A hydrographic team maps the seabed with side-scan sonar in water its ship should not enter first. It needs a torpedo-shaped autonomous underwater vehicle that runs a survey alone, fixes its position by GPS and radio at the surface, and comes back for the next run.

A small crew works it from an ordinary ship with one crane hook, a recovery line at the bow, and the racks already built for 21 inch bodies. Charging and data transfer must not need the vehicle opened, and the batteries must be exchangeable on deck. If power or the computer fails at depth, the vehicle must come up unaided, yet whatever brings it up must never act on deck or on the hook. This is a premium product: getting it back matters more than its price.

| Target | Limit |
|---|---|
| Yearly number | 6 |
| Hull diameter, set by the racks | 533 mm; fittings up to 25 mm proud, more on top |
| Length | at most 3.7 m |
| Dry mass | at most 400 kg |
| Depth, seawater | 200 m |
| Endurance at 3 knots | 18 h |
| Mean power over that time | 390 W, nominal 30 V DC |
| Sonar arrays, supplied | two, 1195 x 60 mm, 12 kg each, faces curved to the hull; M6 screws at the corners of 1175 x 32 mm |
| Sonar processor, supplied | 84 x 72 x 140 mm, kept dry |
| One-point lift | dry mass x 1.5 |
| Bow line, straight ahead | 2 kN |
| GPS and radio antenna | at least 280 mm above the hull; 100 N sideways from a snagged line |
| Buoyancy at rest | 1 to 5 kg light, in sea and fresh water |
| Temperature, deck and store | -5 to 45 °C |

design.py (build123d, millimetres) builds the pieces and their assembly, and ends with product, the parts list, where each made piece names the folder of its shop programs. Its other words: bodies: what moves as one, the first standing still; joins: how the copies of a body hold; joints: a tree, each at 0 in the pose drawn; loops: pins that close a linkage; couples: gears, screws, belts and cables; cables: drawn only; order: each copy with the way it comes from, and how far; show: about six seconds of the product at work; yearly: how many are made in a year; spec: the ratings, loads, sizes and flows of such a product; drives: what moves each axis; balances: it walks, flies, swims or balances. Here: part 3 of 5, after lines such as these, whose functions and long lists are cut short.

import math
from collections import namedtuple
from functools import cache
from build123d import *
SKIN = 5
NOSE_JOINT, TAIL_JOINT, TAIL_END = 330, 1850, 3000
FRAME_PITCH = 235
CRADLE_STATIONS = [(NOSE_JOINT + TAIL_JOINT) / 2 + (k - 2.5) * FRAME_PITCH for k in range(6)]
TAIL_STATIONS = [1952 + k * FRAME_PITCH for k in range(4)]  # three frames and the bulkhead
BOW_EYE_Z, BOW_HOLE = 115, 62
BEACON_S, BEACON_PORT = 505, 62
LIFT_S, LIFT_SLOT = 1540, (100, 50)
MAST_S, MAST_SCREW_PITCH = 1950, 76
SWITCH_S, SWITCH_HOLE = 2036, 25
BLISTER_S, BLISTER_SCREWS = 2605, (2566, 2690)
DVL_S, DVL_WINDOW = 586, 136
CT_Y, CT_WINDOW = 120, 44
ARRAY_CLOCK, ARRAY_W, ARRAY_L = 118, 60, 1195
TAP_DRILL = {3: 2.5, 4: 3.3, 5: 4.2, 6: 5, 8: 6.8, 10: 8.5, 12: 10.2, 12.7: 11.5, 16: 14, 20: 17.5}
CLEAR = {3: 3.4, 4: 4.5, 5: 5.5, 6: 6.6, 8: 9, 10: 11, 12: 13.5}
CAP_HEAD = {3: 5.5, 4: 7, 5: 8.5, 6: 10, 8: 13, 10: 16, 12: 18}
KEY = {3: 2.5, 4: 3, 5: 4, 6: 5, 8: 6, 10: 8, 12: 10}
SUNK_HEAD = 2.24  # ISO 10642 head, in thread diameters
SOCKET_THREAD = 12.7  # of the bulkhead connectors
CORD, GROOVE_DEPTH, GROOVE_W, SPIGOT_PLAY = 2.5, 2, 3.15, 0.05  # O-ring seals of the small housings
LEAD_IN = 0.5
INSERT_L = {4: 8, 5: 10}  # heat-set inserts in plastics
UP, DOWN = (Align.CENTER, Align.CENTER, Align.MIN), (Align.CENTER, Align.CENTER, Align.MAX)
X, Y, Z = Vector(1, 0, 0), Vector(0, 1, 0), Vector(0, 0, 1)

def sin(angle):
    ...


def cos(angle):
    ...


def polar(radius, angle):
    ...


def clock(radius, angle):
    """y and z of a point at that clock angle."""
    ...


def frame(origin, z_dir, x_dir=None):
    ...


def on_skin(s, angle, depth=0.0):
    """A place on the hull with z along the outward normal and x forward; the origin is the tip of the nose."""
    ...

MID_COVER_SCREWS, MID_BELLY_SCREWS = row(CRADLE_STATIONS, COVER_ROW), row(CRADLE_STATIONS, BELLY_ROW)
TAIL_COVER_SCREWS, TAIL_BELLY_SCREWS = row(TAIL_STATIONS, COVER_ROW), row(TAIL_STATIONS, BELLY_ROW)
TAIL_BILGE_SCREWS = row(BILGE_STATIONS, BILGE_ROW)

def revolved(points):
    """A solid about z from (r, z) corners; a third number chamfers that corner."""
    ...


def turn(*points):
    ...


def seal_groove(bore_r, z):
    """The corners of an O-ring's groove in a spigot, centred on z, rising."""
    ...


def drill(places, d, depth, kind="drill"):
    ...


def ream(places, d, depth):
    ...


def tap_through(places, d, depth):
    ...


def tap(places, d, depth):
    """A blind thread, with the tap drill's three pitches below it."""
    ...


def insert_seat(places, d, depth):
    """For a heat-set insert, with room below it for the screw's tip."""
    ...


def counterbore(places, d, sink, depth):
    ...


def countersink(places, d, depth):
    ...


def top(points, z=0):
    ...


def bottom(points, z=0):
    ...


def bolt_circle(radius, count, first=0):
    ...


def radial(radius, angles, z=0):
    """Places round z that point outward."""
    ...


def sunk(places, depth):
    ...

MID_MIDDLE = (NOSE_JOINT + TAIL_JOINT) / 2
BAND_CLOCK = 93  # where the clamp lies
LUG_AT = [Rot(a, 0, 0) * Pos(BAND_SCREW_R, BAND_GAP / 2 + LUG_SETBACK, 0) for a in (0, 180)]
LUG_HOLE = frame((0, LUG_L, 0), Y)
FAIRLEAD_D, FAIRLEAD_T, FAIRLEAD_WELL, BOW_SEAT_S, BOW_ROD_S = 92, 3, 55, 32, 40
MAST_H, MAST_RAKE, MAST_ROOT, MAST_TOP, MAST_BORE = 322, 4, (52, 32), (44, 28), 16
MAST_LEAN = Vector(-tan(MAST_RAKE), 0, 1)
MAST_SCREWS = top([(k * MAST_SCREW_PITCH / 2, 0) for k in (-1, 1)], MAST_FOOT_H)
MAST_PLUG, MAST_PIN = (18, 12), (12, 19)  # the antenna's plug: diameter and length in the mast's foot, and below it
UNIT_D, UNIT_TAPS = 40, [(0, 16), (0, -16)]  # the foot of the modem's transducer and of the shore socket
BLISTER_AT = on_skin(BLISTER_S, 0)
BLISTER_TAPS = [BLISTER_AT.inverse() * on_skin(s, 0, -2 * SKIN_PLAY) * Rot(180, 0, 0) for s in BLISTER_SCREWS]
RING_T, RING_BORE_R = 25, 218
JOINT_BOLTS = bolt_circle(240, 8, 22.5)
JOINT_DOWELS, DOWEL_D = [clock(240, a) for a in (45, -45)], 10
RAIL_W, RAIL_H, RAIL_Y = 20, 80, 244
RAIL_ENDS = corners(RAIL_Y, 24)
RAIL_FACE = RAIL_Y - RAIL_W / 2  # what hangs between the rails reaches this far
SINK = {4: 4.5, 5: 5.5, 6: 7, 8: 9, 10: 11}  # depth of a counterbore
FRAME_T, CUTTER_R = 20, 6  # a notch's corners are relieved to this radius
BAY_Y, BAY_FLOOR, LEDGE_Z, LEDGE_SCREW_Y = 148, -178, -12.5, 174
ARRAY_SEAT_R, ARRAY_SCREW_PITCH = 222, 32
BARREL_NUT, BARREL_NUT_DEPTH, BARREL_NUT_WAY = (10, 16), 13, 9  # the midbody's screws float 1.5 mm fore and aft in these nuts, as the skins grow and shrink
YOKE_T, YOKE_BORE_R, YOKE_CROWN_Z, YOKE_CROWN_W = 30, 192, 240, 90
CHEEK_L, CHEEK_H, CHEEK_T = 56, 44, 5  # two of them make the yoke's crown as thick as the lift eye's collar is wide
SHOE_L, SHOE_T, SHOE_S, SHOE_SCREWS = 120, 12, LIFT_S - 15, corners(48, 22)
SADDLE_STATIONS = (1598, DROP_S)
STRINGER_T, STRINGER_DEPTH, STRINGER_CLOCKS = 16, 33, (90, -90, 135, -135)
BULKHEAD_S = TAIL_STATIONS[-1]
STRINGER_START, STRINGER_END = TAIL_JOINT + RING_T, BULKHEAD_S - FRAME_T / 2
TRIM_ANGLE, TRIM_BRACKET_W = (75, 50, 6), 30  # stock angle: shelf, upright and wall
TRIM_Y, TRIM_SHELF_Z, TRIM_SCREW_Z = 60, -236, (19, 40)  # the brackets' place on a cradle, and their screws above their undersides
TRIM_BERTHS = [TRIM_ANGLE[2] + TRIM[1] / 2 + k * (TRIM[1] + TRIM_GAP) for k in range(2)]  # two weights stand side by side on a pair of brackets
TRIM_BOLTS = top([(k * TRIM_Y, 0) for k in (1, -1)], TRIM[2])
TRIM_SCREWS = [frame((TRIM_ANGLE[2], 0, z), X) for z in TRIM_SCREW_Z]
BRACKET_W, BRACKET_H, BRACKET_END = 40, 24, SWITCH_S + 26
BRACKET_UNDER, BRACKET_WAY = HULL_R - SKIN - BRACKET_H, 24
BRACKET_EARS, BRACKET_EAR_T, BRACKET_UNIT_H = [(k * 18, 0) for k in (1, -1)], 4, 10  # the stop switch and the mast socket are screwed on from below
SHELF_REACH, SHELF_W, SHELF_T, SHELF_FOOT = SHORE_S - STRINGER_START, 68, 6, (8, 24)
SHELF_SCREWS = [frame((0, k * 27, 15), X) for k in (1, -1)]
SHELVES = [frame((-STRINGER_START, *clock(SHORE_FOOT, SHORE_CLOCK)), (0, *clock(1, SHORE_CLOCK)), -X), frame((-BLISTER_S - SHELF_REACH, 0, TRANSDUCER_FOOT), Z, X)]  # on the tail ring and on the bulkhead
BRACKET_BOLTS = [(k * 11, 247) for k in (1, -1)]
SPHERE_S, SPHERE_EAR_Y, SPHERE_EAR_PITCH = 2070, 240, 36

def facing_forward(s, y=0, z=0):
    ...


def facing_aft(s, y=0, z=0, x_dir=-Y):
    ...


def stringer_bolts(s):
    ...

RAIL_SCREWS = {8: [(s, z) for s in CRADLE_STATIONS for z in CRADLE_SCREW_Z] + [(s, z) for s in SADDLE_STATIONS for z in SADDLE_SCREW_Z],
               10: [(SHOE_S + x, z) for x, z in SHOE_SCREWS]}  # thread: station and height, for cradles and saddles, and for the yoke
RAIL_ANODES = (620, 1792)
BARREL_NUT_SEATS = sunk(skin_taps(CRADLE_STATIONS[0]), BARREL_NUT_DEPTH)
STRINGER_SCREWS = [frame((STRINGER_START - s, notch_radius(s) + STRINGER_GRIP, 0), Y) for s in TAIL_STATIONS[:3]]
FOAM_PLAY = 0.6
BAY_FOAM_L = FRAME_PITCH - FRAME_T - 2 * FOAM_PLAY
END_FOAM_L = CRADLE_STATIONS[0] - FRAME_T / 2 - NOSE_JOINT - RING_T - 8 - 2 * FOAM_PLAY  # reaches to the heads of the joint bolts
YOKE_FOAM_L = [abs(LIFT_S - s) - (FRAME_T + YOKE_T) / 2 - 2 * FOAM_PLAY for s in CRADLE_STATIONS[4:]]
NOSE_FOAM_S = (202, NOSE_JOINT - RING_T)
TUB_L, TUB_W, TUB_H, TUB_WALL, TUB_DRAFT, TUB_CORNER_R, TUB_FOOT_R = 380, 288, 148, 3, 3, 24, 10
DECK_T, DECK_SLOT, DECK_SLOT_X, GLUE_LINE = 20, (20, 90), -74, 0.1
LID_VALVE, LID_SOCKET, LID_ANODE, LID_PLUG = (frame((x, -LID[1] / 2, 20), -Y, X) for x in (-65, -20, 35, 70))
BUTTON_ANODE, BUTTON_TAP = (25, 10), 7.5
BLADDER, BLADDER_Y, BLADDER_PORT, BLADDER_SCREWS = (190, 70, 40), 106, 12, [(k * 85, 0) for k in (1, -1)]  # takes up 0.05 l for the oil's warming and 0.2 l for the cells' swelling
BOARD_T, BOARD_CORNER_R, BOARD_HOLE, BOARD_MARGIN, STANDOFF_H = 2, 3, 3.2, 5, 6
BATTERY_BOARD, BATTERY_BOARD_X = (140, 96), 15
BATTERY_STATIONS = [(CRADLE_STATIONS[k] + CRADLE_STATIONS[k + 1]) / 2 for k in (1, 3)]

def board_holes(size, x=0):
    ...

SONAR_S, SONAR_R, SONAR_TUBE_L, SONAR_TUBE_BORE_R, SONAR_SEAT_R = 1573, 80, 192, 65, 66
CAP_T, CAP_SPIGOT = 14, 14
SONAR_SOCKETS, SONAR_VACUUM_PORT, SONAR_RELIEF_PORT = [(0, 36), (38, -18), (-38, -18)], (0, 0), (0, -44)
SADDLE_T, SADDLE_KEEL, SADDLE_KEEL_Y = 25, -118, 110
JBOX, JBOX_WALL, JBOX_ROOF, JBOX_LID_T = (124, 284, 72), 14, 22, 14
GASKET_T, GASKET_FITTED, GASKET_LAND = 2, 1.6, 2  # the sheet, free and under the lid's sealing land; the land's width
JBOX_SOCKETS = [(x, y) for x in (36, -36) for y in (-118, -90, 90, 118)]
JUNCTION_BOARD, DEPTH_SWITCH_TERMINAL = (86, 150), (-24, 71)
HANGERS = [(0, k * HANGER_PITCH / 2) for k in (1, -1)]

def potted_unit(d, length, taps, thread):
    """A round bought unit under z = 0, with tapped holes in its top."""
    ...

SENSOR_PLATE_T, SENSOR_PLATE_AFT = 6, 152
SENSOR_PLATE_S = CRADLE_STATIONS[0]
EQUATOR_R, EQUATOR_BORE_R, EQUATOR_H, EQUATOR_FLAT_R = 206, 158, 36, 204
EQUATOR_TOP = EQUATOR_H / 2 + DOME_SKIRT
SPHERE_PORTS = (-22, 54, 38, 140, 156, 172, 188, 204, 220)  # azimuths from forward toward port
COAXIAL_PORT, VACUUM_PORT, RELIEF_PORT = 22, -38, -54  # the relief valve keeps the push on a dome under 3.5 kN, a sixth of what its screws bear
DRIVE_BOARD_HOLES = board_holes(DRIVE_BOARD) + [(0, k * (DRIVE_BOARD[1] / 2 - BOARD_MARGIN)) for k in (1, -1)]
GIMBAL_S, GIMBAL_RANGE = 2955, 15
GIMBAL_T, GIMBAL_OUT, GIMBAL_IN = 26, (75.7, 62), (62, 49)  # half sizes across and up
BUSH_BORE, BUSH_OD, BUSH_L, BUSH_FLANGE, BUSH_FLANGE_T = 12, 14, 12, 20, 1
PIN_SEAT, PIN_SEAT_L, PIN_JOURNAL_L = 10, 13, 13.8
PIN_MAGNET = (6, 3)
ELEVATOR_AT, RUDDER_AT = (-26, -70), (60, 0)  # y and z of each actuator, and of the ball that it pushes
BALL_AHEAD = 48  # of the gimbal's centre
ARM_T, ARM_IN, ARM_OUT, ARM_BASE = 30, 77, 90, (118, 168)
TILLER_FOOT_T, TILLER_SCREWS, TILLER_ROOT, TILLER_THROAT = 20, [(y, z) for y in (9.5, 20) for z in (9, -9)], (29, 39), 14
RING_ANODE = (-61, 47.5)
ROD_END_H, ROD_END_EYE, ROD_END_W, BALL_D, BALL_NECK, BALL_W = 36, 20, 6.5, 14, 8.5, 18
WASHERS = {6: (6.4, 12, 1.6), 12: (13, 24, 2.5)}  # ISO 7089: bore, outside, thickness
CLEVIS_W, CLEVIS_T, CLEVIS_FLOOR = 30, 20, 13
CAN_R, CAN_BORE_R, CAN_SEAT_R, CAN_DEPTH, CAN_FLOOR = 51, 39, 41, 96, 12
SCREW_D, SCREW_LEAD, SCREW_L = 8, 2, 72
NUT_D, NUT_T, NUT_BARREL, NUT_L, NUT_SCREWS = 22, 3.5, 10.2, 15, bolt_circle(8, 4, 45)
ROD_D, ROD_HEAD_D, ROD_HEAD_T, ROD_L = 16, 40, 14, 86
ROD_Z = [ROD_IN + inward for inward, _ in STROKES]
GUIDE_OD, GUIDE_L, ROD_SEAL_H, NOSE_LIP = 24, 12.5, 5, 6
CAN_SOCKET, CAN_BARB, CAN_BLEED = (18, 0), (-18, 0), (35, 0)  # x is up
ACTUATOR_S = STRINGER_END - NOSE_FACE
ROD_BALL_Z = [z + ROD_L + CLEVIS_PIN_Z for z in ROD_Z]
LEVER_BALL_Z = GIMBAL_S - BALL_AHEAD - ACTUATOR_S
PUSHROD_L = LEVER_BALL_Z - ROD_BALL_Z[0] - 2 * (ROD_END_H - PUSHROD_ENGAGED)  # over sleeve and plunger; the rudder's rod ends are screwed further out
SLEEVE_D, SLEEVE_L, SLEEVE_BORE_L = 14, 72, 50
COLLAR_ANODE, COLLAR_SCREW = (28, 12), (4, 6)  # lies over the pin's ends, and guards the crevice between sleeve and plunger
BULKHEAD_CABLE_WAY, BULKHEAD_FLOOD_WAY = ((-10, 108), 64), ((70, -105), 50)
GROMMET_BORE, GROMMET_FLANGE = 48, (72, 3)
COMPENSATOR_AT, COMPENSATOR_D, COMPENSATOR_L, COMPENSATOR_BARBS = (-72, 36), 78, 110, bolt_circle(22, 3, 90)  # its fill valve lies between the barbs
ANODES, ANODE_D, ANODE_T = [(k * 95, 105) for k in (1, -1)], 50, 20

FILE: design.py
@cache
def make_stepper_nut():
    """Its flange bears on the rod's head at z = 0."""
    with BuildPart() as nut:
        turn((SCREW_D / 2 + 0.05, -NUT_T - 1.5), (NUT_BARREL / 2, -NUT_T - 1.5), (NUT_BARREL / 2, -NUT_T), (NUT_D / 2, -NUT_T), (NUT_D / 2, 0), (NUT_BARREL / 2, 0),
             (NUT_BARREL / 2, NUT_L - NUT_T - 1.5), (SCREW_D / 2 + 0.05, NUT_L - NUT_T - 1.5))
        drill(top(NUT_SCREWS), 3.5, NUT_T + 1)
    return nut.part


@cache
def make_rod_seal():
    r, w, h = ROD_D / 2, (GUIDE_OD - ROD_D) / 2, ROD_SEAL_H
    with BuildPart() as seal:  # heel on z = 0, lips open toward the oil
        turn((r + w / 2, 0.55 * h), (r + 0.3 * w, h), (r + 0.12 * w, h), (r - 0.35, 0.82 * h), (r + 0.07 * w, 0), (r + 0.93 * w, 0), (r + w + 0.35, 0.82 * h), (r + 0.88 * w, h), (r + 0.7 * w, h))
    return seal.part


def make_compensator():
    with BuildPart() as compensator:
        add(potted_unit(COMPENSATOR_D, COMPENSATOR_L, HANGERS, 6))
        drill(bottom(COMPENSATOR_BARBS, -COMPENSATOR_L), 5, 8)
        drill(bottom([(0, 0)], -COMPENSATOR_L), 8, 11)
    return compensator.part


def make_cable_grommet():
    """Lines the bulkhead's cable way; its flange stands on z = 0."""
    hole_r, (flange_d, flange_t) = BULKHEAD_CABLE_WAY[1] / 2, GROMMET_FLANGE
    with BuildPart() as grommet:
        turn((GROMMET_BORE / 2, -FRAME_T, 2), (hole_r, -FRAME_T, 1), (hole_r, 0), (flange_d / 2, 0), (flange_d / 2, flange_t, 1), (GROMMET_BORE / 2, flange_t, 2))
    return grommet.part


@cache
def make_anode(d, thickness, screw):
    with BuildPart() as anode:
        turn((CLEAR[screw] / 2, 0), (d / 2, 0), (d / 2, thickness, thickness / 4), (CLEAR[screw] / 2, thickness))
    return anode.part


@cache
def make_pushrod_anode():
    """A collar about z = 0, with its set screw along y."""
    d, length = COLLAR_ANODE
    with BuildPart() as anode:
        turn((SLEEVE_D / 2 + 0.05, -length / 2), (d / 2, -length / 2, 2), (d / 2, length / 2, 2), (SLEEVE_D / 2 + 0.05, length / 2))
        tap_through(radial(d / 2, (90,)), 4, d / 2)
    return anode.part


# ---- Motor pod, with z aft from the gimbal's centre
POD_R, POD_SEAT_R, POD_SPIGOT, POD_BOLTS = 50, 38, 12, bolt_circle(44, 4, 45)
HEAD_HALF, HEAD_FLAT = 18, GIMBAL_IN[1] - BUSH_FLANGE_T - 0.3
HEAD_SOCKET, HEAD_BARB, HEAD_ANODE, HEAD_BLEEDS = (19, 19), (19, -19), (35, 0), [(-10, 30), (-10, -30)]  # the upper one bleeds and the lower one drains
STATOR_OD, STATOR_ID, STATOR_STACK, STATOR_Z, WINDING_H, AIR_GAP, ROTOR_BORE = 70, 51, 18, 50, 5, 0.6, 40
ROTOR_BEARING, SHAFT_BEARING, SHAFT_SEAL = (15, 24, 5), (20, 47, 14), (20, 35, 7)  # bore, outside, width: 6802, 7204 and the lip seal
ROTOR_BEARING_Z = (24, 80)
HEAD_SEAT_Z = ROTOR_BEARING_Z[0] - 0.2  # the rotor floats by this much, so that no stack of tolerances pinches its bearings
SHIMS = {"Bearing shim": (20, 28, 0.5), "Hub shim": (16, 22, 1)}  # DIN 988; the bearings' shim is picked to leave them no end play
WEB_Z, WEB_T = 79, 11
REDUCER_RATIO, REDUCER_D, REDUCER_L, REDUCER_PILOT, REDUCER_SCREWS = 8, 56, 48, 30, bolt_circle(20, 4)
REDUCER_Z = WEB_Z + WEB_T
SUN_BORE, SUN_FLAT, SUN_L, CARRIER_BORE, CARRIER_L, KEY_SIZE = 10, 4, 16, 15, 22, (5, 5, 16)
HOUSING_END, FLANGE_T, BARREL_R, POD_END = 158, 10, 38, 226
SHAFT_BEARING_Z = (HOUSING_END - POD_SPIGOT, 196)
SHAFT_SEAL_Z = POD_END - 4
RETAINER_R, RETAINER_T, RETAINER_SCREWS = 36, 3, bolt_circle(29.5, 4)
HUB_Z, HUB_L, HUB_R, HUB_BORE, DRIVE_PIN = 228, 42, 40, 16, (5, 32)
DRIVE_PIN_Z, KEY_Z = HUB_Z + 4, REDUCER_Z + REDUCER_L - 11
HUB_SLOT = (DRIVE_PIN[1] + 6, DRIVE_PIN[0] + 0.2, DRIVE_PIN_Z - HUB_Z + DRIVE_PIN[0] / 2 + 0.3)  # length, width, depth
SHAFT_END, SPINNER_L, SPINNER_RECESS, SPINNER_THREAD = 312, 76, (28, 18), 27
COWL = ((52, 72), (120, 58.5), (166, 54), (183, 43))  # z, r; it clears the tail's lip with both actuators on their stops
COWL_SCREW_ANGLES, COWL_SCREW_Z = (0, 180), 96
COWL_SCREWS = radial(POD_R + 13, COWL_SCREW_ANGLES, COWL_SCREW_Z)

# ---- Duct, vanes and propeller
DUCT_Z, DUCT_CHORD, DUCT_BORE_R, DUCT_R = 170, 105, 188, 204
DUCT_LIP_R, DUCT_LIP_ROUND, DUCT_THICKEST, DUCT_EDGE_T = 198, 3, 24, 3
DUCT_SHOULDER, DUCT_SHOULDER_R = 44, 100
VANES, VANE_FIRST, VANE_Z, VANE_CHORD, VANE_T = 5, 0, 184, 40, 11  # the first points to starboard
VANE_FOOT_T, VANE_SCREW_ANGLE, VANE_SCREW_Z = 4.5, 21, 16
VANE_ANGLES = [VANE_FIRST + k * 360 / VANES for k in range(VANES)]
BLADES, BLADE_FIRST, BLADE_PITCH = 3, 115, 380
BLADE_SECTIONS = ((HUB_R + 0.5, 38, 14), (70, 50, 12), (110, 58, 9), (150, 54, 6), (172, 42, 4), (184, 24, 2.5))  # radius, chord, thickness
BLADE_ANGLES = [BLADE_FIRST + k * 360 / BLADES for k in range(BLADES)]
SHANK_D, SHANK_Z, SHANK_FLOOR, SHANK_SCREW_R = 20, 22, 18, 29


def make_pod_head():
    bearing_r, z = ROTOR_BEARING[1] / 2, HEAD_SEAT_Z
    spigot, end = POD_SEAT_R - SPIGOT_PLAY, HEAD_HALF + POD_SPIGOT
    with BuildPart() as head:
        turn((0, -HEAD_HALF), (POD_R, -HEAD_HALF, 1), (POD_R, HEAD_HALF), (spigot, HEAD_HALF), *seal_groove(POD_SEAT_R, HEAD_HALF + POD_SPIGOT / 2), (spigot, end, 1),
             (bearing_r, end, LEAD_IN), (bearing_r, z), (bearing_r - 2, z), (bearing_r - 2, z - 3), (0, z - 3))
        pivots = radial(HEAD_FLAT, (90, 270))
        with Locations(*pivots):
            Box(2 * HEAD_HALF + 2, POD_R, 5, align=UP, mode=Mode.SUBTRACT)
        ream(pivots[:1], PIN_SEAT, 2 * HEAD_FLAT + 1)
        counterbore(bottom(POD_BOLTS, -HEAD_HALF), 4, SINK[4], 2 * HEAD_HALF + 0.01)
        for spot, thread, depth in ((HEAD_SOCKET, SOCKET_THREAD, 15), *((spot, 5, 10) for spot in (HEAD_BARB, *HEAD_BLEEDS))):
            tap(bottom([spot], -HEAD_HALF), thread, depth)
            drill(bottom([spot], -HEAD_HALF), TAP_DRILL[thread], HEAD_HALF + end + 1)
        tap(bottom([(-y, z) for y, z in TILLER_SCREWS], -HEAD_HALF), 5, 17)
        tap(bottom([HEAD_ANODE], -HEAD_HALF), 5, BUTTON_TAP)
    return head.part


def make_tiller():
    """The rudder's lever, forked like the clevises: x runs forward from the gimbal's centre and y to port."""
    foot = HEAD_HALF + TILLER_FOOT_T
    with BuildPart() as tiller:
        with BuildSketch():
            with Locations((BALL_AHEAD, RUDDER_AT[0])):
                Circle(9)
            Polygon((HEAD_HALF, TILLER_ROOT[0]), (foot, TILLER_ROOT[0]), (foot, TILLER_ROOT[1]), (HEAD_HALF, TILLER_ROOT[1]), align=None)
            make_hull()
            Polygon((HEAD_HALF, 2), (foot, 2), (foot, TILLER_ROOT[1]), (HEAD_HALF, TILLER_ROOT[1]), align=None)
            fillet([v for v in vertices() if math.dist((v.X, v.Y), (foot, TILLER_ROOT[0])) < 0.01], CUTTER_R)
        extrude(amount=CLEVIS_W / 2, both=True)
        with Locations((BALL_AHEAD, RUDDER_AT[0] - TILLER_THROAT, 0)):
            Box(2 * BALL_AHEAD, 2 * TILLER_THROAT, BALL_W, align=(Align.CENTER, Align.MIN, Align.CENTER), mode=Mode.SUBTRACT)
        drill(top([(BALL_AHEAD, RUDDER_AT[0])], CLEVIS_W / 2), 6.1, CLEVIS_W + 1)
        drill([frame((foot, y, z), X) for y, z in TILLER_SCREWS], CLEAR[5], TILLER_FOOT_T + 1)
    return tiller.part


def make_motor_housing():
    stator_r, bearing_r, bearing_end = STATOR_OD / 2 + 0.025, ROTOR_BEARING[1] / 2, ROTOR_BEARING_Z[1] + ROTOR_BEARING[2]
    seat_end, stack_end, pilot = HEAD_HALF + POD_SPIGOT + 2, STATOR_Z + STATOR_STACK, REDUCER_PILOT / 2 + 0.02
    with BuildPart() as housing:
        turn((POD_SEAT_R, HEAD_HALF, 1), (POD_R, HEAD_HALF), (POD_R, HOUSING_END), (POD_SEAT_R, HOUSING_END, 1), (POD_SEAT_R, REDUCER_Z), (pilot, REDUCER_Z), (pilot, REDUCER_Z - 2.5),
             (bearing_r - 2, REDUCER_Z - 2.5), (bearing_r - 2, bearing_end), (bearing_r, bearing_end), (bearing_r, WEB_Z, LEAD_IN), (stator_r - 1.2, WEB_Z), (stator_r - 1.2, stack_end),
             (stator_r, stack_end), (stator_r, seat_end, 1), (POD_SEAT_R, seat_end))
        tap(bottom(POD_BOLTS, HEAD_HALF) + top(POD_BOLTS, HOUSING_END), 4, 13)
        drill(top(REDUCER_SCREWS + bolt_circle(30.5, 2, 45), REDUCER_Z), CLEAR[4], WEB_T + 0.5)  # the outer two let the oil pass
    return housing.part


def make_bearing_housing():
    spigot, start = POD_SEAT_R - SPIGOT_PLAY, SHAFT_BEARING_Z[0]
    bore_r, shoulder, seal_r = SHAFT_BEARING[1] / 2, SHAFT_BEARING_Z[1] + SHAFT_BEARING[2], SHAFT_SEAL[1] / 2
    with BuildPart() as housing:
        turn((bore_r, start, LEAD_IN), (spigot, start, 1), *seal_groove(POD_SEAT_R, start + POD_SPIGOT / 2), (spigot, HOUSING_END), (POD_R, HOUSING_END), (POD_R, HOUSING_END + FLANGE_T, LEAD_IN),
             (BARREL_R, HOUSING_END + FLANGE_T), (BARREL_R, POD_END, LEAD_IN), (11.5, POD_END), (11.5, SHAFT_SEAL_Z), (seal_r, SHAFT_SEAL_Z), (seal_r, shoulder + 3, 1), (bore_r - 3, shoulder + 3),
             (bore_r - 3, shoulder), (bore_r, shoulder))
        counterbore(top(POD_BOLTS, HOUSING_END + FLANGE_T), 4, SINK[4], FLANGE_T + 0.01)
        tap(bottom(RETAINER_SCREWS, start), 4, 9)
        tap(radial(BARREL_R, [a + k * VANE_SCREW_ANGLE for a in VANE_ANGLES for k in (1, -1)], VANE_Z + VANE_SCREW_Z), 4, 9)
    return housing.part


def make_bearing_retainer():
    with BuildPart() as retainer:
        Cylinder(RETAINER_R, RETAINER_T, align=UP)
        drill(top([(0, 0)], RETAINER_T), SHAFT_BEARING[1] - 6, RETAINER_T + 1)
        drill(top(RETAINER_SCREWS, RETAINER_T), CLEAR[4], RETAINER_T + 1)
    return retainer.part


def make_rotor_shaft():
    journal, shoulder, drum, stub = (ROTOR_BEARING[0] + 0.01) / 2, ROTOR_BEARING[0] / 2 + 1.3, (ROTOR_BORE - 0.04) / 2, (SUN_BORE - 0.04) / 2
    front, back = ROTOR_BEARING_Z[0] + ROTOR_BEARING[2], ROTOR_BEARING_Z[1]
    collar, end = STATOR_Z - 2, REDUCER_Z + SUN_L - 3
    with BuildPart() as shaft:
        turn((0, ROTOR_BEARING_Z[0]), (journal, ROTOR_BEARING_Z[0], LEAD_IN), (journal, front), (shoulder, front), (shoulder, collar - 3), (drum + 2, collar - 3), (drum + 2, collar), (drum, collar),
             (drum, collar + STATOR_STACK + 4, LEAD_IN), (shoulder, collar + STATOR_STACK + 4), (shoulder, back), (journal, back), (journal, back + ROTOR_BEARING[2] + 1, LEAD_IN),
             (stub, back + ROTOR_BEARING[2] + 1), (stub, end, LEAD_IN), (0, end))
        with Locations((SUN_FLAT - 0.02, 0, REDUCER_Z - 3)):  # the flat that drives the sun wheel
            Box(5, SUN_BORE + 2, SUN_L + 1, align=(Align.MIN, Align.CENTER, Align.MIN), mode=Mode.SUBTRACT)
    return shaft.part


def make_propeller_shaft():
    stub, journal, barrel, land, seat = (CARRIER_BORE - 0.04) / 2, (SHAFT_BEARING[0] + 0.01) / 2, 13, (SHAFT_SEAL[0] - 0.06) / 2, (HUB_BORE - 0.06) / 2
    start, front, back = REDUCER_Z + REDUCER_L - CARRIER_L + 1, SHAFT_BEARING_Z[0], SHAFT_BEARING_Z[1]
    shim = SHIMS["Bearing shim"][2]
    width, shoulder, neck = SHAFT_BEARING[2], HUB_Z - SHIMS["Hub shim"][2], HUB_Z + HUB_L - 1
    with BuildPart() as shaft:
        turn((0, start), (stub, start, LEAD_IN), (stub, front - 1), (journal, front - 1, LEAD_IN), (journal, front + width), (barrel, front + width), (barrel, back - shim), (journal, back - shim),
             (journal, back + width + 1), (land, back + width + 2), (land, shoulder, LEAD_IN), (seat, shoulder), (seat, neck, LEAD_IN), (6, neck), (6, SHAFT_END, 1.2), (0, SHAFT_END))
        with BuildSketch(Plane.YZ.offset(CARRIER_BORE / 2 - 3)):  # keyway to DIN 6885
            with Locations((0, KEY_Z)):
                SlotOverall(KEY_SIZE[2], KEY_SIZE[0], rotation=90)
        extrude(amount=5, mode=Mode.SUBTRACT)
        ream(radial(HUB_BORE / 2, (0,), DRIVE_PIN_Z), DRIVE_PIN[0], HUB_BORE + 1)
    return shaft.part


def make_stator():
    outer, inner = STATOR_OD / 2 - 2, STATOR_ID / 2 + 1.3
    with BuildPart() as stator:
        turn((inner, -WINDING_H, 1.5), (outer, -WINDING_H, 1.5), (outer, 0), (STATOR_OD / 2, 0), (STATOR_OD / 2, STATOR_STACK), (outer, STATOR_STACK), (outer, STATOR_STACK + WINDING_H, 1.5),
             (inner, STATOR_STACK + WINDING_H, 1.5), (inner, STATOR_STACK), (STATOR_ID / 2, STATOR_STACK), (STATOR_ID / 2, 0), (inner, 0))
        with Locations((0, 0, STATOR_STACK / 2)):
            with PolarLocations(STATOR_ID / 2, 18):  # slot mouths
                Box(2.4, 1.2, STATOR_STACK, mode=Mode.SUBTRACT)
    return stator.part


def make_rotor():
    outer = STATOR_ID / 2 - AIR_GAP
    with BuildPart() as rotor:
        turn((ROTOR_BORE / 2, -2), (outer, -2), (outer, STATOR_STACK + 2), (ROTOR_BORE / 2, STATOR_STACK + 2))
        with Locations((0, 0, STATOR_STACK / 2)):
            with PolarLocations(outer, 20):  # between the magnets
                Box(5.4, 0.5, STATOR_STACK + 4, mode=Mode.SUBTRACT)
    return rotor.part


def make_reducer_case():
    """Its input face lies on z = 0."""
    with BuildPart() as case:
        turn((9.05, -2), (REDUCER_PILOT / 2, -2, LEAD_IN), (REDUCER_PILOT / 2, 0), (REDUCER_D / 2, 0, LEAD_IN), (REDUCER_D / 2, REDUCER_L, 1), (14.05, REDUCER_L), (14.05, REDUCER_L - 16),
             (23.05, REDUCER_L - 16), (23.05, SUN_L), (9.05, SUN_L))
        drill(bottom(REDUCER_SCREWS), 4, 11)
    return case.part


def make_reducer_sun():
    with BuildPart() as sun:
        turn((0, -2), (9, -2), (9, SUN_L), (4, SUN_L), (4, SUN_L + 8), (0, SUN_L + 8))
        with BuildSketch(Plane.XY.offset(-2)):
            Circle(SUN_BORE / 2)
            split(bisect_by=Plane.YZ.offset(SUN_FLAT), keep=Keep.BOTTOM)
        extrude(amount=SUN_L, mode=Mode.SUBTRACT)
    return sun.part


def make_reducer_carrier():
    with BuildPart() as carrier:
        turn((4.05, SUN_L + 0.1), (23, SUN_L + 0.1), (23, REDUCER_L - 16.1), (14, REDUCER_L - 16.1), (14, REDUCER_L), (CARRIER_BORE / 2, REDUCER_L), (CARRIER_BORE / 2, REDUCER_L - CARRIER_L),
             (0, REDUCER_L - CARRIER_L), (0, SUN_L + 8.1), (4.05, SUN_L + 8.1))
        with Locations((0, 0, REDUCER_L)):
            Box(CARRIER_BORE / 2 + 2.3, KEY_SIZE[0], CARRIER_L, align=(Align.MIN, Align.CENTER, Align.MAX), mode=Mode.SUBTRACT)
    return carrier.part


def make_shaft_seal():
    r, h, w = SHAFT_SEAL[0] / 2, (SHAFT_SEAL[1] - SHAFT_SEAL[0]) / 2, SHAFT_SEAL[2]
    ring = [(0.93, 0), (1, 0.1), (1, 0.9), (0.93, 1), (0.76, 1), (0.72, 0.95), (0.72, 0.28)]
    lip = [(0.3, 0.28), (0.25, 0.42), (0.4, 0.62), (0.36, 0.88), (0.3, 0.95), (0.23, 0.95), (-0.01, 0.72), (0.205, 0.28), (0.22, 0)]
    with BuildPart() as seal:  # the sea's side lies on z = 0
        turn(*[(r + a * h, b * w) for a, b in ring], *[(r + a * w, b * w) for a, b in lip])
    return seal.part

def make_cowl():
    (front, _), (back, _), step = COWL[0], COWL[-1], HOUSING_END + FLANGE_T
    with BuildPart() as cowl:
        with BuildSketch(Plane.XZ):
            with BuildLine():
                neck = [(r, z) for z, r in COWL]
                flank = ThreePointArc(*neck[:3])
                TangentArc(neck[2], neck[3], tangent=flank % 1)
                Polyline(neck[3], (BARREL_R + 0.15, back), (BARREL_R + 0.15, step), (POD_R + 0.15, step), (POD_R + 0.15, front + 1), (POD_R + 1.15, front), neck[0])
            make_face()
        revolve(axis=Axis.Z)
        tap_through(COWL_SCREWS, 6, 15)
    return cowl.part


def foil(chord, thickness, edge=1.2):
    """A symmetric section along x, from its nose at the origin to a blunt trailing edge."""
    side = [(chord * u, thickness * v / 2) for u, v in ((0.06, 0.6), (0.3, 1), (0.65, 0.74))] + [(chord, edge / 2)]
    points = [Vector(x, -y) for x, y in side[::-1]] + [Vector(0, 0)] + [Vector(x, y) for x, y in side]
    return Wire([Edge.make_spline(points), Edge.make_line(points[-1], points[0])])


VANE_FOOT_SCREWS = radial(BARREL_R + VANE_FOOT_T, (VANE_SCREW_ANGLE, -VANE_SCREW_ANGLE), VANE_SCREW_Z)
VANE_TIP = radial(DUCT_BORE_R - 0.1, (0,), VANE_SCREW_Z)


@cache
def make_vane():
    """Points along x from the pod's axis, with its leading edge on z = 0."""
    span = 360 / VANES - 1
    with BuildPart() as vane:
        add(Solid.extrude(Face(frame((BARREL_R + 1, 0, 0), X, Z) * foil(VANE_CHORD, VANE_T)), X * DUCT_BORE_R))
        Cylinder(DUCT_BORE_R - 0.05, 4 * VANE_CHORD, rotation=(0, 0, 180), mode=Mode.INTERSECT)
        with BuildSketch(Plane.XZ.rotated((0, 0, -span / 2))):  # the five feet close into a sleeve
            with Locations((BARREL_R, -0.5)):
                Rectangle(VANE_FOOT_T, VANE_CHORD + 2, align=Align.MIN)
        revolve(axis=Axis.Z, revolution_arc=span)
        countersink(VANE_FOOT_SCREWS, 4, VANE_FOOT_T + 1)
        insert_seat(VANE_TIP, 4, 12)
    return vane.part


DUCT_SCREW_Z = VANE_Z + VANE_SCREW_Z - DUCT_Z
DUCT_SCREWS = radial(DUCT_R - 0.3, VANE_ANGLES, DUCT_SCREW_Z)


def make_duct():
    """Its lip lies on z = 0."""
    crest, throat, lip = (DUCT_R, DUCT_THICKEST), (DUCT_BORE_R, DUCT_THICKEST), (DUCT_LIP_R, -DUCT_LIP_ROUND)
    edge = (DUCT_BORE_R + DUCT_EDGE_T, DUCT_CHORD)
    with BuildPart() as duct:
        with BuildSketch(Plane.XZ.rotated((0, 0, VANE_FIRST + 180 / VANES))):
            with BuildLine():
                TangentArc(throat, lip, tangent=(0, -1))
                TangentArc(crest, lip, tangent=(0, -1))
                FilletPolyline(crest, (DUCT_R, DUCT_SHOULDER), edge, radius=DUCT_SHOULDER_R)
                Polyline(edge, (DUCT_BORE_R, DUCT_CHORD), throat)
            make_face()
            fillet(vertices().sort_by(Axis.Y)[0], DUCT_LIP_ROUND)
        revolve(axis=Axis.Z)
        countersink(DUCT_SCREWS, 4, DUCT_R - DUCT_BORE_R + 1)
    return duct.part


SHANK_SCREWS = top([polar(SHANK_SCREW_R, a) for a in BLADE_ANGLES], HUB_L)


def make_hub():
    with BuildPart() as hub:
        turn((HUB_BORE / 2, 0, LEAD_IN), (HUB_R, 0, LEAD_IN), (HUB_R, HUB_L), (HUB_BORE / 2, HUB_L))
        with BuildSketch():  # the drive pin lies in this slot
            SlotOverall(*HUB_SLOT[:2])
        extrude(amount=HUB_SLOT[2], mode=Mode.SUBTRACT)
        drill(radial(HUB_R, BLADE_ANGLES, SHANK_Z), SHANK_D, HUB_R - SHANK_FLOOR)
        counterbore(SHANK_SCREWS, 5, SINK[5], HUB_L - SHANK_Z)
        tap_through(sunk(SHANK_SCREWS, HUB_L - SHANK_Z), 5, SHANK_Z + 1)
    return hub.part


@cache
def make_blade():
    """Points along x from the shaft's axis, which runs aft along z."""
    sections = []
    for r, chord, thickness in BLADE_SECTIONS:
        angle = math.degrees(math.atan(BLADE_PITCH / (2 * math.pi * r)))
        sections.append(frame((r, 0, 0), X, (0, -cos(angle), sin(angle))) * Pos(-0.45 * chord, 0, 0) * foil(chord, thickness))
    with BuildPart() as blade:
        add(Solid.make_loft(sections))
        add(frame((0, 0, 0), X) * revolved([(0, SHANK_FLOOR), (SHANK_D / 2 - 0.15, SHANK_FLOOR, LEAD_IN), (SHANK_D / 2 - 0.15, HUB_R + 2), (3, HUB_R + 12), (0, HUB_R + 12)]))
        drill(top([(SHANK_SCREW_R, 0)], SHANK_D / 2), 5.2, SHANK_D + 1)
    return blade.part


def make_spinner():
    recess_d, recess = SPINNER_RECESS  # covers the hub's nut
    with BuildPart() as spinner:
        with BuildSketch(Plane.XZ):
            with BuildLine():
                ogive = ThreePointArc((HUB_R, 0), (0.8 * HUB_R, SPINNER_L / 2), (8, SPINNER_L))
                Polyline(ogive @ 1, (0, SPINNER_L), (0, recess), (recess_d / 2, recess), (recess_d / 2, 0), (HUB_R, 0))
            make_face()
        revolve(axis=Axis.Z)
        tap(bottom([(0, 0)], recess), 12, SPINNER_THREAD)
    return spinner.part


# ---- Standard parts. A cap screw's origin is the middle of the face that bears on the work, a sunk or set screw's the middle of its top
SOCKET_L, SOCKET_HEX, SOCKET_HEX_H, SOCKET_NECK, SOCKET_NECK_H, PLUG_L = 11, 19, 8, 14, 12, 36
BARB_L = 16
NUTS = {6: (10, 5.2, 7), 12: (18, 10.8, 14.4)}  # ISO 7040: across flats, height of the hexagon, height in all


def hexagon(across_flats, z, height):
    return Solid.extrude(Face(Wire.make_polygon([(*polar(across_flats / 2 / cos(30), a), z) for a in range(0, 360, 60)])), Z * height)


@cache
def make_cap_screw(d, length):
    with BuildPart() as screw:
        turn((0, -length), (d / 2, -length, 0.1 * d), (d / 2, 0), (CAP_HEAD[d] / 2, 0), (CAP_HEAD[d] / 2, d, 0.08 * d), (0, d))
        add(hexagon(KEY[d], 0.45 * d, d), mode=Mode.SUBTRACT)
    return screw.part


@cache
def make_sunk_screw(d, length):
    head = SUNK_HEAD * d / 2
    with BuildPart() as screw:
        turn((0, -length), (d / 2, -length, 0.1 * d), (d / 2, d / 2 - head), (head, 0), (0, 0))
        add(hexagon(KEY[d - 1], -0.44 * d, d), mode=Mode.SUBTRACT)
    return screw.part


@cache
def make_set_screw(d, length):
    with BuildPart() as screw:
        turn((0, -length), (d / 2, -length, 0.1 * d), (d / 2, 0), (0, 0))
        add(hexagon(d / 2, -0.7 * d, d), mode=Mode.SUBTRACT)
    return screw.part


@cache
def make_locknut(d):
    flats, height, overall = NUTS[d]
    with BuildPart() as nut:
        add(hexagon(flats, 0, height))
        turn((0, height), (0.47 * flats, height), (0.47 * flats, overall, 0.07 * flats), (0, overall))
        drill(top([(0, 0)], overall), d, overall + 1)
    return nut.part


@cache
def make_jam_nut():
    with BuildPart() as nut:
        add(hexagon(10, 0, 3))
        drill(top([(0, 0)], 3), 6, 4)
    return nut.part


@cache
def make_barrel_nut():
    """It lies along x, and its thread along z."""
    with BuildPart() as nut:
        Cylinder(BARREL_NUT[0] / 2, BARREL_NUT[1], rotation=(0, 90, 0))
        chamfer(nut.edges().filter_by(GeomType.CIRCLE), LEAD_IN)
        drill(top([(0, 0)], BARREL_NUT[0] / 2), 6, BARREL_NUT[0] + 1)
    return nut.part


@cache
def make_ring(bore, outside, width):
    with BuildPart() as ring:
        turn((bore / 2, 0, 0.3), (outside / 2, 0, 0.3), (outside / 2, width, 0.3), (bore / 2, width, 0.3))
    return ring.part


def make_shim(bore, outside, thickness):
    with BuildPart() as shim:
        turn((bore / 2 + 0.05, 0), (outside / 2, 0), (outside / 2, thickness), (bore / 2 + 0.05, thickness))
    return shim.part


@cache
def make_inner_ring(bore, outside, width):
    return make_ring(bore, bore + 0.32 * (outside - bore), width)


@cache
def make_outer_ring(bore, outside, width):
    """With the balls and their cage."""
    return make_ring(bore + 0.32 * (outside - bore) + 0.1, outside, width)


@cache
def make_insert(d):
    with BuildPart() as insert:
        turn((d / 2, 0), (d / 2 + 0.5, 0), (d / 2 + 0.5, -INSERT_L[d]), (d / 2, -INSERT_L[d]))
    return insert.part


@cache
def make_dowel(d, length):
    with BuildPart() as dowel:
        turn((0, 0), (d / 2, 0, 0.1 * d), (d / 2, length, 0.1 * d), (0, length))
    return dowel.part


def make_key():
    with BuildPart() as key:
        with BuildSketch():
            SlotOverall(KEY_SIZE[2], KEY_SIZE[0])
        extrude(amount=KEY_SIZE[1])
    return key.part


@cache
def make_o_ring(bore, cord):
    with BuildPart() as ring:
        Torus((bore + cord) / 2, cord / 2)
    return ring.part


@cache
def make_pin_magnet():
    with BuildPart() as magnet:
        Cylinder(PIN_MAGNET[0] / 2, PIN_MAGNET[1], align=UP)
    return magnet.part


@cache
def make_flanged_bush():
    with BuildPart() as bush:
        turn((BUSH_BORE / 2, BUSH_FLANGE_T - BUSH_L), (BUSH_OD / 2, BUSH_FLANGE_T - BUSH_L, LEAD_IN), (BUSH_OD / 2, 0), (BUSH_FLANGE / 2, 0), (BUSH_FLANGE / 2, BUSH_FLANGE_T), (BUSH_BORE / 2, BUSH_FLANGE_T, 0.3))
    return bush.part


@cache
def make_standoff():
    with BuildPart() as standoff:
        add(hexagon(5.5, 0, STANDOFF_H))
        turn((0, -6), (1.5, -6, 0.3), (1.5, 0), (0, 0))
        drill(top([(0, 0)], STANDOFF_H), 3, STANDOFF_H - 1)
    return standoff.part


@cache
def make_eye_bolt(d, length):
    """DIN 580; the eye lies in the xz plane."""
    collar, outer, inner, height = {6: (20, 36, 20, 36), 12: (30, 54, 30, 53), 20: (40, 72, 40, 71)}[d]
    wire = (outer - inner) / 2
    with BuildPart() as bolt:
        turn((0, -length), (d / 2, -length, 0.1 * d), (d / 2, 0), (collar / 2, 0), (collar / 2, 0.35 * wire), (0.2 * wire, 0.8 * wire), (0, 0.8 * wire))
        with Locations((0, 0, height - outer / 2 + 0.2)):
            Torus((outer - wire) / 2, wire / 2, rotation=(90, 0, 90))
    return bolt.part


@cache
def make_socket():
    """Wet-mate bulkhead connector; a locking sleeve screws onto its neck."""
    with BuildPart() as socket:
        add(hexagon(SOCKET_HEX, 0, SOCKET_HEX_H))
        turn((0, -SOCKET_L), (SOCKET_THREAD / 2, -SOCKET_L, 0.8), (SOCKET_THREAD / 2, 0), (SOCKET_NECK / 2, 1), (SOCKET_NECK / 2, SOCKET_HEX_H + SOCKET_NECK_H, 0.8), (0, SOCKET_HEX_H + SOCKET_NECK_H))
    return socket.part


@cache
def make_plug():
    """In the socket's coordinates."""
    mouth, floor, tail = SOCKET_HEX_H, SOCKET_HEX_H + SOCKET_NECK_H, SOCKET_HEX_H + PLUG_L
    with BuildPart() as plug:
        turn((SOCKET_NECK / 2, mouth), (10, mouth, LEAD_IN), (10, floor + 8, 1), (7.5, floor + 8), (6, tail), (0, tail), (0, floor), (SOCKET_NECK / 2, floor))
    return plug.part


@cache
def make_port_plug():
    with BuildPart() as plug:
        turn((0, -SOCKET_L), (SOCKET_THREAD / 2, -SOCKET_L, 0.8), (SOCKET_THREAD / 2, 0), (9, 0), (9, 4, LEAD_IN), (0, 4))
        add(hexagon(6, -2, 7), mode=Mode.SUBTRACT)
    return plug.part


@cache
def make_valve(d, length, flats):
    """A relief or fill valve: thread, hexagon and cap."""
    with BuildPart() as valve:
        add(hexagon(flats, 0, 6))
        turn((0, -length), (d / 2, -length, 0.8), (d / 2, 0), (0.45 * flats, 1), (0.45 * flats, 18, 1), (0, 18))
    return valve.part


@cache
def make_barb():
    with BuildPart() as barb:
        add(hexagon(8, 0, 4))
        turn((0, -5), (2.5, -5, 0.4), (2.5, 0), (2, 4), (2, BARB_L - 6), (2.5, BARB_L - 6), (1.8, BARB_L), (0, BARB_L))
        drill(top([(0, 0)], BARB_L), 2.5, BARB_L + 6)
    return barb.part


def bracket_unit(height):
    """A barrel that reaches up through the mast bracket, from a potted foot with two ears under z = 0."""
    r, foot = BRACKET_WAY / 2 - 0.5, BRACKET_WAY / 2 + 1
    with BuildSketch() as ears:
        SlotCenterToCenter(math.dist(*BRACKET_EARS), 10)
    extrude(ears.sketch, amount=-BRACKET_EAR_T)
    turn((0, -BRACKET_UNIT_H), (foot, -BRACKET_UNIT_H, 1), (foot, 0), (r, 0), (r, height, 1), (0, height))
    drill(bottom(BRACKET_EARS, -BRACKET_EAR_T), CLEAR[4], BRACKET_EAR_T + 1)


def make_stop_switch():
    height = BRACKET_H + SKIN + 5
    with BuildPart() as switch:
        bracket_unit(height)
        with Locations((0, 0, height)):  # the knob's wing
            Box(SWITCH_HOLE - 5, 6, 8, align=UP)
    return switch.part


def make_mast_socket():
    with BuildPart() as socket:
        bracket_unit(BRACKET_H - 1)
        drill(top([(0, 0)], BRACKET_H - 1), MAST_PIN[0], MAST_PIN[1] - SKIN)
    return socket.part


# ---- Where every copy stands. The origin is the tip of the nose; the whole vehicle is then raised by AXIS_Z

def on(parents, children):
    """Each of the children's places on each parent."""
    parents, children = ([p] if isinstance(p, Location) else p for p in (parents, children))
    return [parent * child for parent in parents for child in children]


def up(*heights):
    return [Pos(0, 0, z) for z in heights]


def beside(cradle, side, length):
    """The middle of a foam block ahead of (-1) or behind (1) a cradle."""
    return facing_forward(CRADLE_STATIONS[cradle] + side * (FRAME_T / 2 + FOAM_PLAY + length / 2))


FLIP, BOTH_SIDES = Rot(180, 0, 0), [Pos(), Rot(0, 180, 0)]
MID = Pos(-TAIL_JOINT, 0, 0)
BANDS = [frame((-s, 0, 0), X, (0, *clock(1, BAND_CLOCK))) for s in (NOSE_JOINT, TAIL_JOINT)]
MAST = on_skin(MAST_S, 0)
MID_RINGS = [facing_aft(NOSE_JOINT), facing_forward(TAIL_JOINT)]
TAIL_RING = facing_aft(TAIL_JOINT)
CRADLES = [facing_forward(s) for s in CRADLE_STATIONS]
SADDLES = [facing_forward(s) for s in SADDLE_STATIONS]
ARRAYS = [frame((-MID_MIDDLE, *clock(ARRAY_SEAT_R, side * ARRAY_CLOCK)), (0, *clock(1, side * ARRAY_CLOCK)), X) for side in (1, -1)]
STRINGERS = [frame((-STRINGER_START, 0, 0), X.cross(Vector(0, *clock(1, a))), X) for a in STRINGER_CLOCKS]
BULKHEAD = facing_forward(BULKHEAD_S)
TRIM_RACKS = [Pos(-CRADLE_STATIONS[k], 0, TRIM_SHELF_Z) * Rot(0, 0, a) * Pos(FRAME_T / 2, 0, 0) for k, a in ((1, 0), (4, 180))]  # ahead of the second cradle and behind the fifth
TRIM_BRACKETS = on(TRIM_RACKS, [Pos(0, k * TRIM_Y, 0) for k in (1, -1)])
TRIM_WEIGHTS = [TRIM_RACKS[rack] * Pos(TRIM_BERTHS[berth], 0, TRIM_ANGLE[2]) * Rot(0, 0, 90) for rack, berth in ((0, 0), (1, 0), (1, 1))]  # one forward and two aft
BRACKET_UNITS = [Pos(-s, 0, BRACKET_UNDER) for s in (SWITCH_S, MAST_S)]
SHELF_UNITS = on(SHELVES, Pos(SHELF_REACH, 0, 0) * FLIP)

BATTERIES = [Pos(-s, 0, BAY_FLOOR) * Rot(0, 0, 180 * k) for k, s in enumerate(BATTERY_STATIONS)]
DECK_TOPS = on(BATTERIES, up(TUB_H + DECK_T))
BLADDERS = on(DECK_TOPS, Pos(0, BLADDER_Y, 0))
BATTERY_POSTS = on(DECK_TOPS, top(board_holes(BATTERY_BOARD, BATTERY_BOARD_X)))
STRAPS = [Pos(-s, 0, LEDGE_Z) * Rot(0, 0, 90) for s in CRADLE_STATIONS[1:5]]
SENSOR_PLATE, DVL, WATER_SENSOR = Pos(-SENSOR_PLATE_S, 0, LEDGE_Z), Pos(-DVL_S, 0, LEDGE_Z), Pos(-DVL_S, CT_Y, LEDGE_Z)
BEACON = Pos(-BEACON_S, 0, LEDGE_Z + SENSOR_PLATE_T) * FLIP
SONAR_CAPS = [facing_forward(SONAR_S), facing_aft(SONAR_S + SONAR_TUBE_L)]
PROCESSOR_AT = SONAR_CAPS[0] * Pos(0, 0, -CAP_SPIGOT) * FLIP
JUNCTION = Pos(-SADDLE_STATIONS[0], 0, SADDLE_KEEL)
JUNCTION_POSTS = on(JUNCTION, bottom(board_holes(JUNCTION_BOARD), -JBOX_ROOF))
JUNCTION_LID = JUNCTION * Pos(0, 0, -JBOX[2] - GASKET_FITTED) * FLIP

SPHERE = Pos(-SPHERE_S, 0, 0)
CHASSIS = SPHERE * Pos(0, 0, EQUATOR_TOP)
DRIVE_POSTS = on(CHASSIS, bottom(DRIVE_BOARD_HOLES))

POD, RING = facing_aft(GIMBAL_S), facing_forward(GIMBAL_S)
ARMS = [frame((-GIMBAL_S, 0, 0), Z * -side, -X) for side in (1, -1)]  # port, starboard
PIVOTS = [POD * frame((k * GIMBAL_OUT[0], 0, 0), X * k, Y) for k in (-1, 1)] + [POD * frame((0, k * HEAD_FLAT, 0), Y * k, X) for k in (1, -1)]
ENCODERS = [ARMS[0] * frame((0, ARM_OUT, 0), Y, Z), RING * frame((0, GIMBAL_OUT[1], 0), Y, X)]
KEEPERS = [ARMS[1] * frame((0, ARM_OUT, 0), Y, Z), RING * frame((0, -GIMBAL_OUT[1], 0), -Y, X)]
TILLER = Pos(-GIMBAL_S, 0, 0)
ACTUATORS = [facing_aft(ACTUATOR_S, *place, x_dir=Z) for place in (ELEVATOR_AT, RUDDER_AT)]
LINKS = [ACTUATORS[0] * Rot(0, 0, 90), ACTUATORS[1]]  # x runs along the clevis bolts
RODS = [actuator * Pos(0, 0, z) for actuator, z in zip(ACTUATORS, ROD_Z)]
CLEVISES = [link * Pos(0, 0, z + ROD_L) for link, z in zip(LINKS, ROD_Z)] + [frame((GIMBAL_T / 2 - GIMBAL_S, *ELEVATOR_AT), X, Y)]
BALLS = [ball for link, z in zip(LINKS, ROD_BALL_Z) for ball in on(link, up(z, LEVER_BALL_Z))]
PUSHRODS = [link * Pos(0, 0, (z + LEVER_BALL_Z - PUSHROD_L) / 2) for link, z in zip(LINKS, ROD_BALL_Z)]
CAN_FLOOR_Z = -CAN_DEPTH - CAN_FLOOR
COMPENSATOR = facing_aft(STRINGER_END, *COMPENSATOR_AT)
ANODE_SEATS = on(BULKHEAD, bottom(ANODES, -FRAME_T / 2)) + [frame((-s, side * RAIL_FACE, 0), Y * -side) for side in (1, -1) for s in RAIL_ANODES]
# The frame is one electrode, as its screws bear on masked seats; what plastic or rubber cuts off from it has an anode of its own
BUTTON_SEATS = on(DECK_TOPS, LID_ANODE) + on(SONAR_CAPS[0], up(CAP_T)) + on(RING, top([RING_ANODE], GIMBAL_T / 2)) + on(POD, bottom([HEAD_ANODE], -HEAD_HALF))
VANE_PLACES = [POD * Rot(0, 0, a) * Pos(0, 0, VANE_Z) for a in VANE_ANGLES]
DUCT, HUB = POD * Pos(0, 0, DUCT_Z), POD * Pos(0, 0, HUB_Z)

SOCKETS = {
    "Battery": on(DECK_TOPS, LID_SOCKET),
    "Junction": on(JUNCTION, top(JBOX_SOCKETS)),
    "Sonar": on(SONAR_CAPS[1], top(SONAR_SOCKETS, CAP_T)),
    "Sphere": on(SPHERE, radial(EQUATOR_FLAT_R, SPHERE_PORTS)),
    "Coaxial": on(SPHERE, radial(EQUATOR_FLAT_R, [COAXIAL_PORT])),
    "Actuator": on(ACTUATORS, bottom([CAN_SOCKET], CAN_FLOOR_Z)),
    "Pod": on(POD, bottom([HEAD_SOCKET], -HEAD_HALF)),
}

AT = {
    # Fairings and what stands on them
    "Nose fairing": [Pos(-NOSE_JOINT, 0, 0)], "Mid cover": [MID], "Mid shell": [MID], "Tail cover": [MID], "Tail shell": [MID],
    "Cover screw": MID_COVER_SCREWS + TAIL_COVER_SCREWS,
    "Shell screw": MID_BELLY_SCREWS + TAIL_BELLY_SCREWS + TAIL_BILGE_SCREWS,
    "Shell tongue": [Pos(-s - FRAME_PITCH / 2, 0, 0) * Rot(side * 90, 0, 0) for s in CRADLE_STATIONS[:-1] for side in (1, -1)],
    "Barrel nut": on(CRADLES, BARREL_NUT_SEATS),
    "Band": BANDS,
    "Band lug": on(BANDS, LUG_AT),
    "Band screw": on(BANDS, LUG_AT[0] * LUG_HOLE),
    "Band nut": on(BANDS, LUG_AT[1] * LUG_HOLE),
    "Bow fairlead": [Pos()],
    "Bow eye": [facing_forward(BOW_SEAT_S, 0, BOW_EYE_Z) * Rot(0, 0, 90)],
    "Lift eye": [Pos(-LIFT_S, 0, YOKE_CROWN_Z)],
    "Mast": [MAST],
    "Mast washer": on(MAST, MAST_SCREWS),
    "Mast screw": on(MAST, sunk(MAST_SCREWS, -WASHERS[6][2])),
    "Antenna": [MAST * Pos(MAST_LEAN * MAST_H)],
    "Mast plug": [MAST],
    "Stop switch": BRACKET_UNITS[:1], "Mast socket": BRACKET_UNITS[1:],
    "Switch screw": on(BRACKET_UNITS, bottom(BRACKET_EARS, -BRACKET_EAR_T)),
    "Blister": [BLISTER_AT],
    "Blister screw": [on_skin(s, 0, SKIN + 0.05) * FLIP for s in BLISTER_SCREWS],
    "Blister insert": on(BLISTER_AT, BLISTER_TAPS),
    "Socket bracket": SHELVES,
    "Shelf screw": on(SHELVES, sunk(SHELF_SCREWS, -SHELF_FOOT[0])),
    "Shore socket": SHELF_UNITS[:1], "Modem transducer": SHELF_UNITS[1:],
    "Foot screw": on(SHELF_UNITS, top(UNIT_TAPS, SHELF_T)),
    # Frame
    "Nose ring": [facing_forward(NOSE_JOINT)], "Mid ring": MID_RINGS, "Tail ring": [TAIL_RING],
    "Joint dowel": on(MID_RINGS, top(JOINT_DOWELS, -15)),
    "Joint bolt": on(MID_RINGS, top(JOINT_BOLTS, RING_T)),
    "Bow rod": [facing_aft(BOW_ROD_S, 0, BOW_EYE_Z)],
    "Bow rod screw": [facing_aft(NOSE_JOINT, 0, BOW_EYE_Z)],
    "Port rail": [frame((-MID_MIDDLE, RAIL_Y + RAIL_W / 2, 0), Y, X)],
    "Starboard rail": [frame((-MID_MIDDLE, -RAIL_Y - RAIL_W / 2, 0), -Y, X)],
    "Rail bolt": on(MID_RINGS, bottom(RAIL_ENDS, SINK[10])),
    **{name: [frame((-s, side * (RAIL_Y + RAIL_W / 2 - SINK[d]), z), Y * side) for side in (1, -1) for s, z in RAIL_SCREWS[d]] for name, d in (("Rail screw", 8), ("Yoke screw", 10))},
    "Cradle": CRADLES,
    "Lift yoke": [facing_forward(LIFT_S)],
    "Yoke shoe": [frame((-SHOE_S, side * (RAIL_FACE - SHOE_T), 0), Y * side, X) for side in (1, -1)],
    "Yoke cheek": [facing_forward(LIFT_S - YOKE_T / 2, 0, YOKE_CROWN_Z - CHEEK_H / 2), facing_aft(LIFT_S + YOKE_T / 2, 0, YOKE_CROWN_Z - CHEEK_H / 2)],
    "Front tail frame": [facing_forward(TAIL_STATIONS[0])], "Middle tail frame": [facing_forward(TAIL_STATIONS[1])], "Rear tail frame": [facing_forward(TAIL_STATIONS[2])], "Bulkhead": [BULKHEAD],
    "Stringer": STRINGERS,
    "Stringer screw": on(STRINGERS, STRINGER_SCREWS),
    "Stringer front bolt": on(TAIL_RING, bottom(stringer_bolts(STRINGER_START), SINK[8])),
    "Stringer rear bolt": on(BULKHEAD, bottom(stringer_bolts(STRINGER_END), -FRAME_T / 2)),
    "Mast bracket": [MID],
    "Bracket screw": on(TAIL_RING, bottom(BRACKET_BOLTS, SINK[6])),
    "Trim bracket": TRIM_BRACKETS,
    "Trim bracket screw": on(TRIM_BRACKETS, TRIM_SCREWS),
    "Trim weight": TRIM_WEIGHTS,
    "Trim bolt": on(TRIM_WEIGHTS, sunk(TRIM_BOLTS, SINK[6])),
    "Cable grommet": on(BULKHEAD, bottom(BULKHEAD_CABLE_WAY[:1], -FRAME_T / 2)),
    "Anode": ANODE_SEATS,
    "Anode screw": on(ANODE_SEATS, up(ANODE_T)),
    "Button anode": BUTTON_SEATS,
    "Button screw": on(BUTTON_SEATS, up(BUTTON_ANODE[1])),
    # Foam
    "Nose foam": [facing_forward(NOSE_FOAM_S[1])],
    "Bay foam": [beside(k, 1, BAY_FOAM_L) for k in range(4)],
    "End foam": [beside(0, -1, END_FOAM_L), beside(5, 1, END_FOAM_L)],
    "Yoke foam": [beside(4, 1, YOKE_FOAM_L[0])],
    "Sonar foam": [beside(5, -1, YOKE_FOAM_L[1])],
    "Keel foam": [beside(k, 1, BAY_FOAM_L) for k in (1, 2, 3)],
    "Flank foam": on([beside(k, 1, BAY_FOAM_L) for k in (1, 2, 3)], BOTH_SIDES),
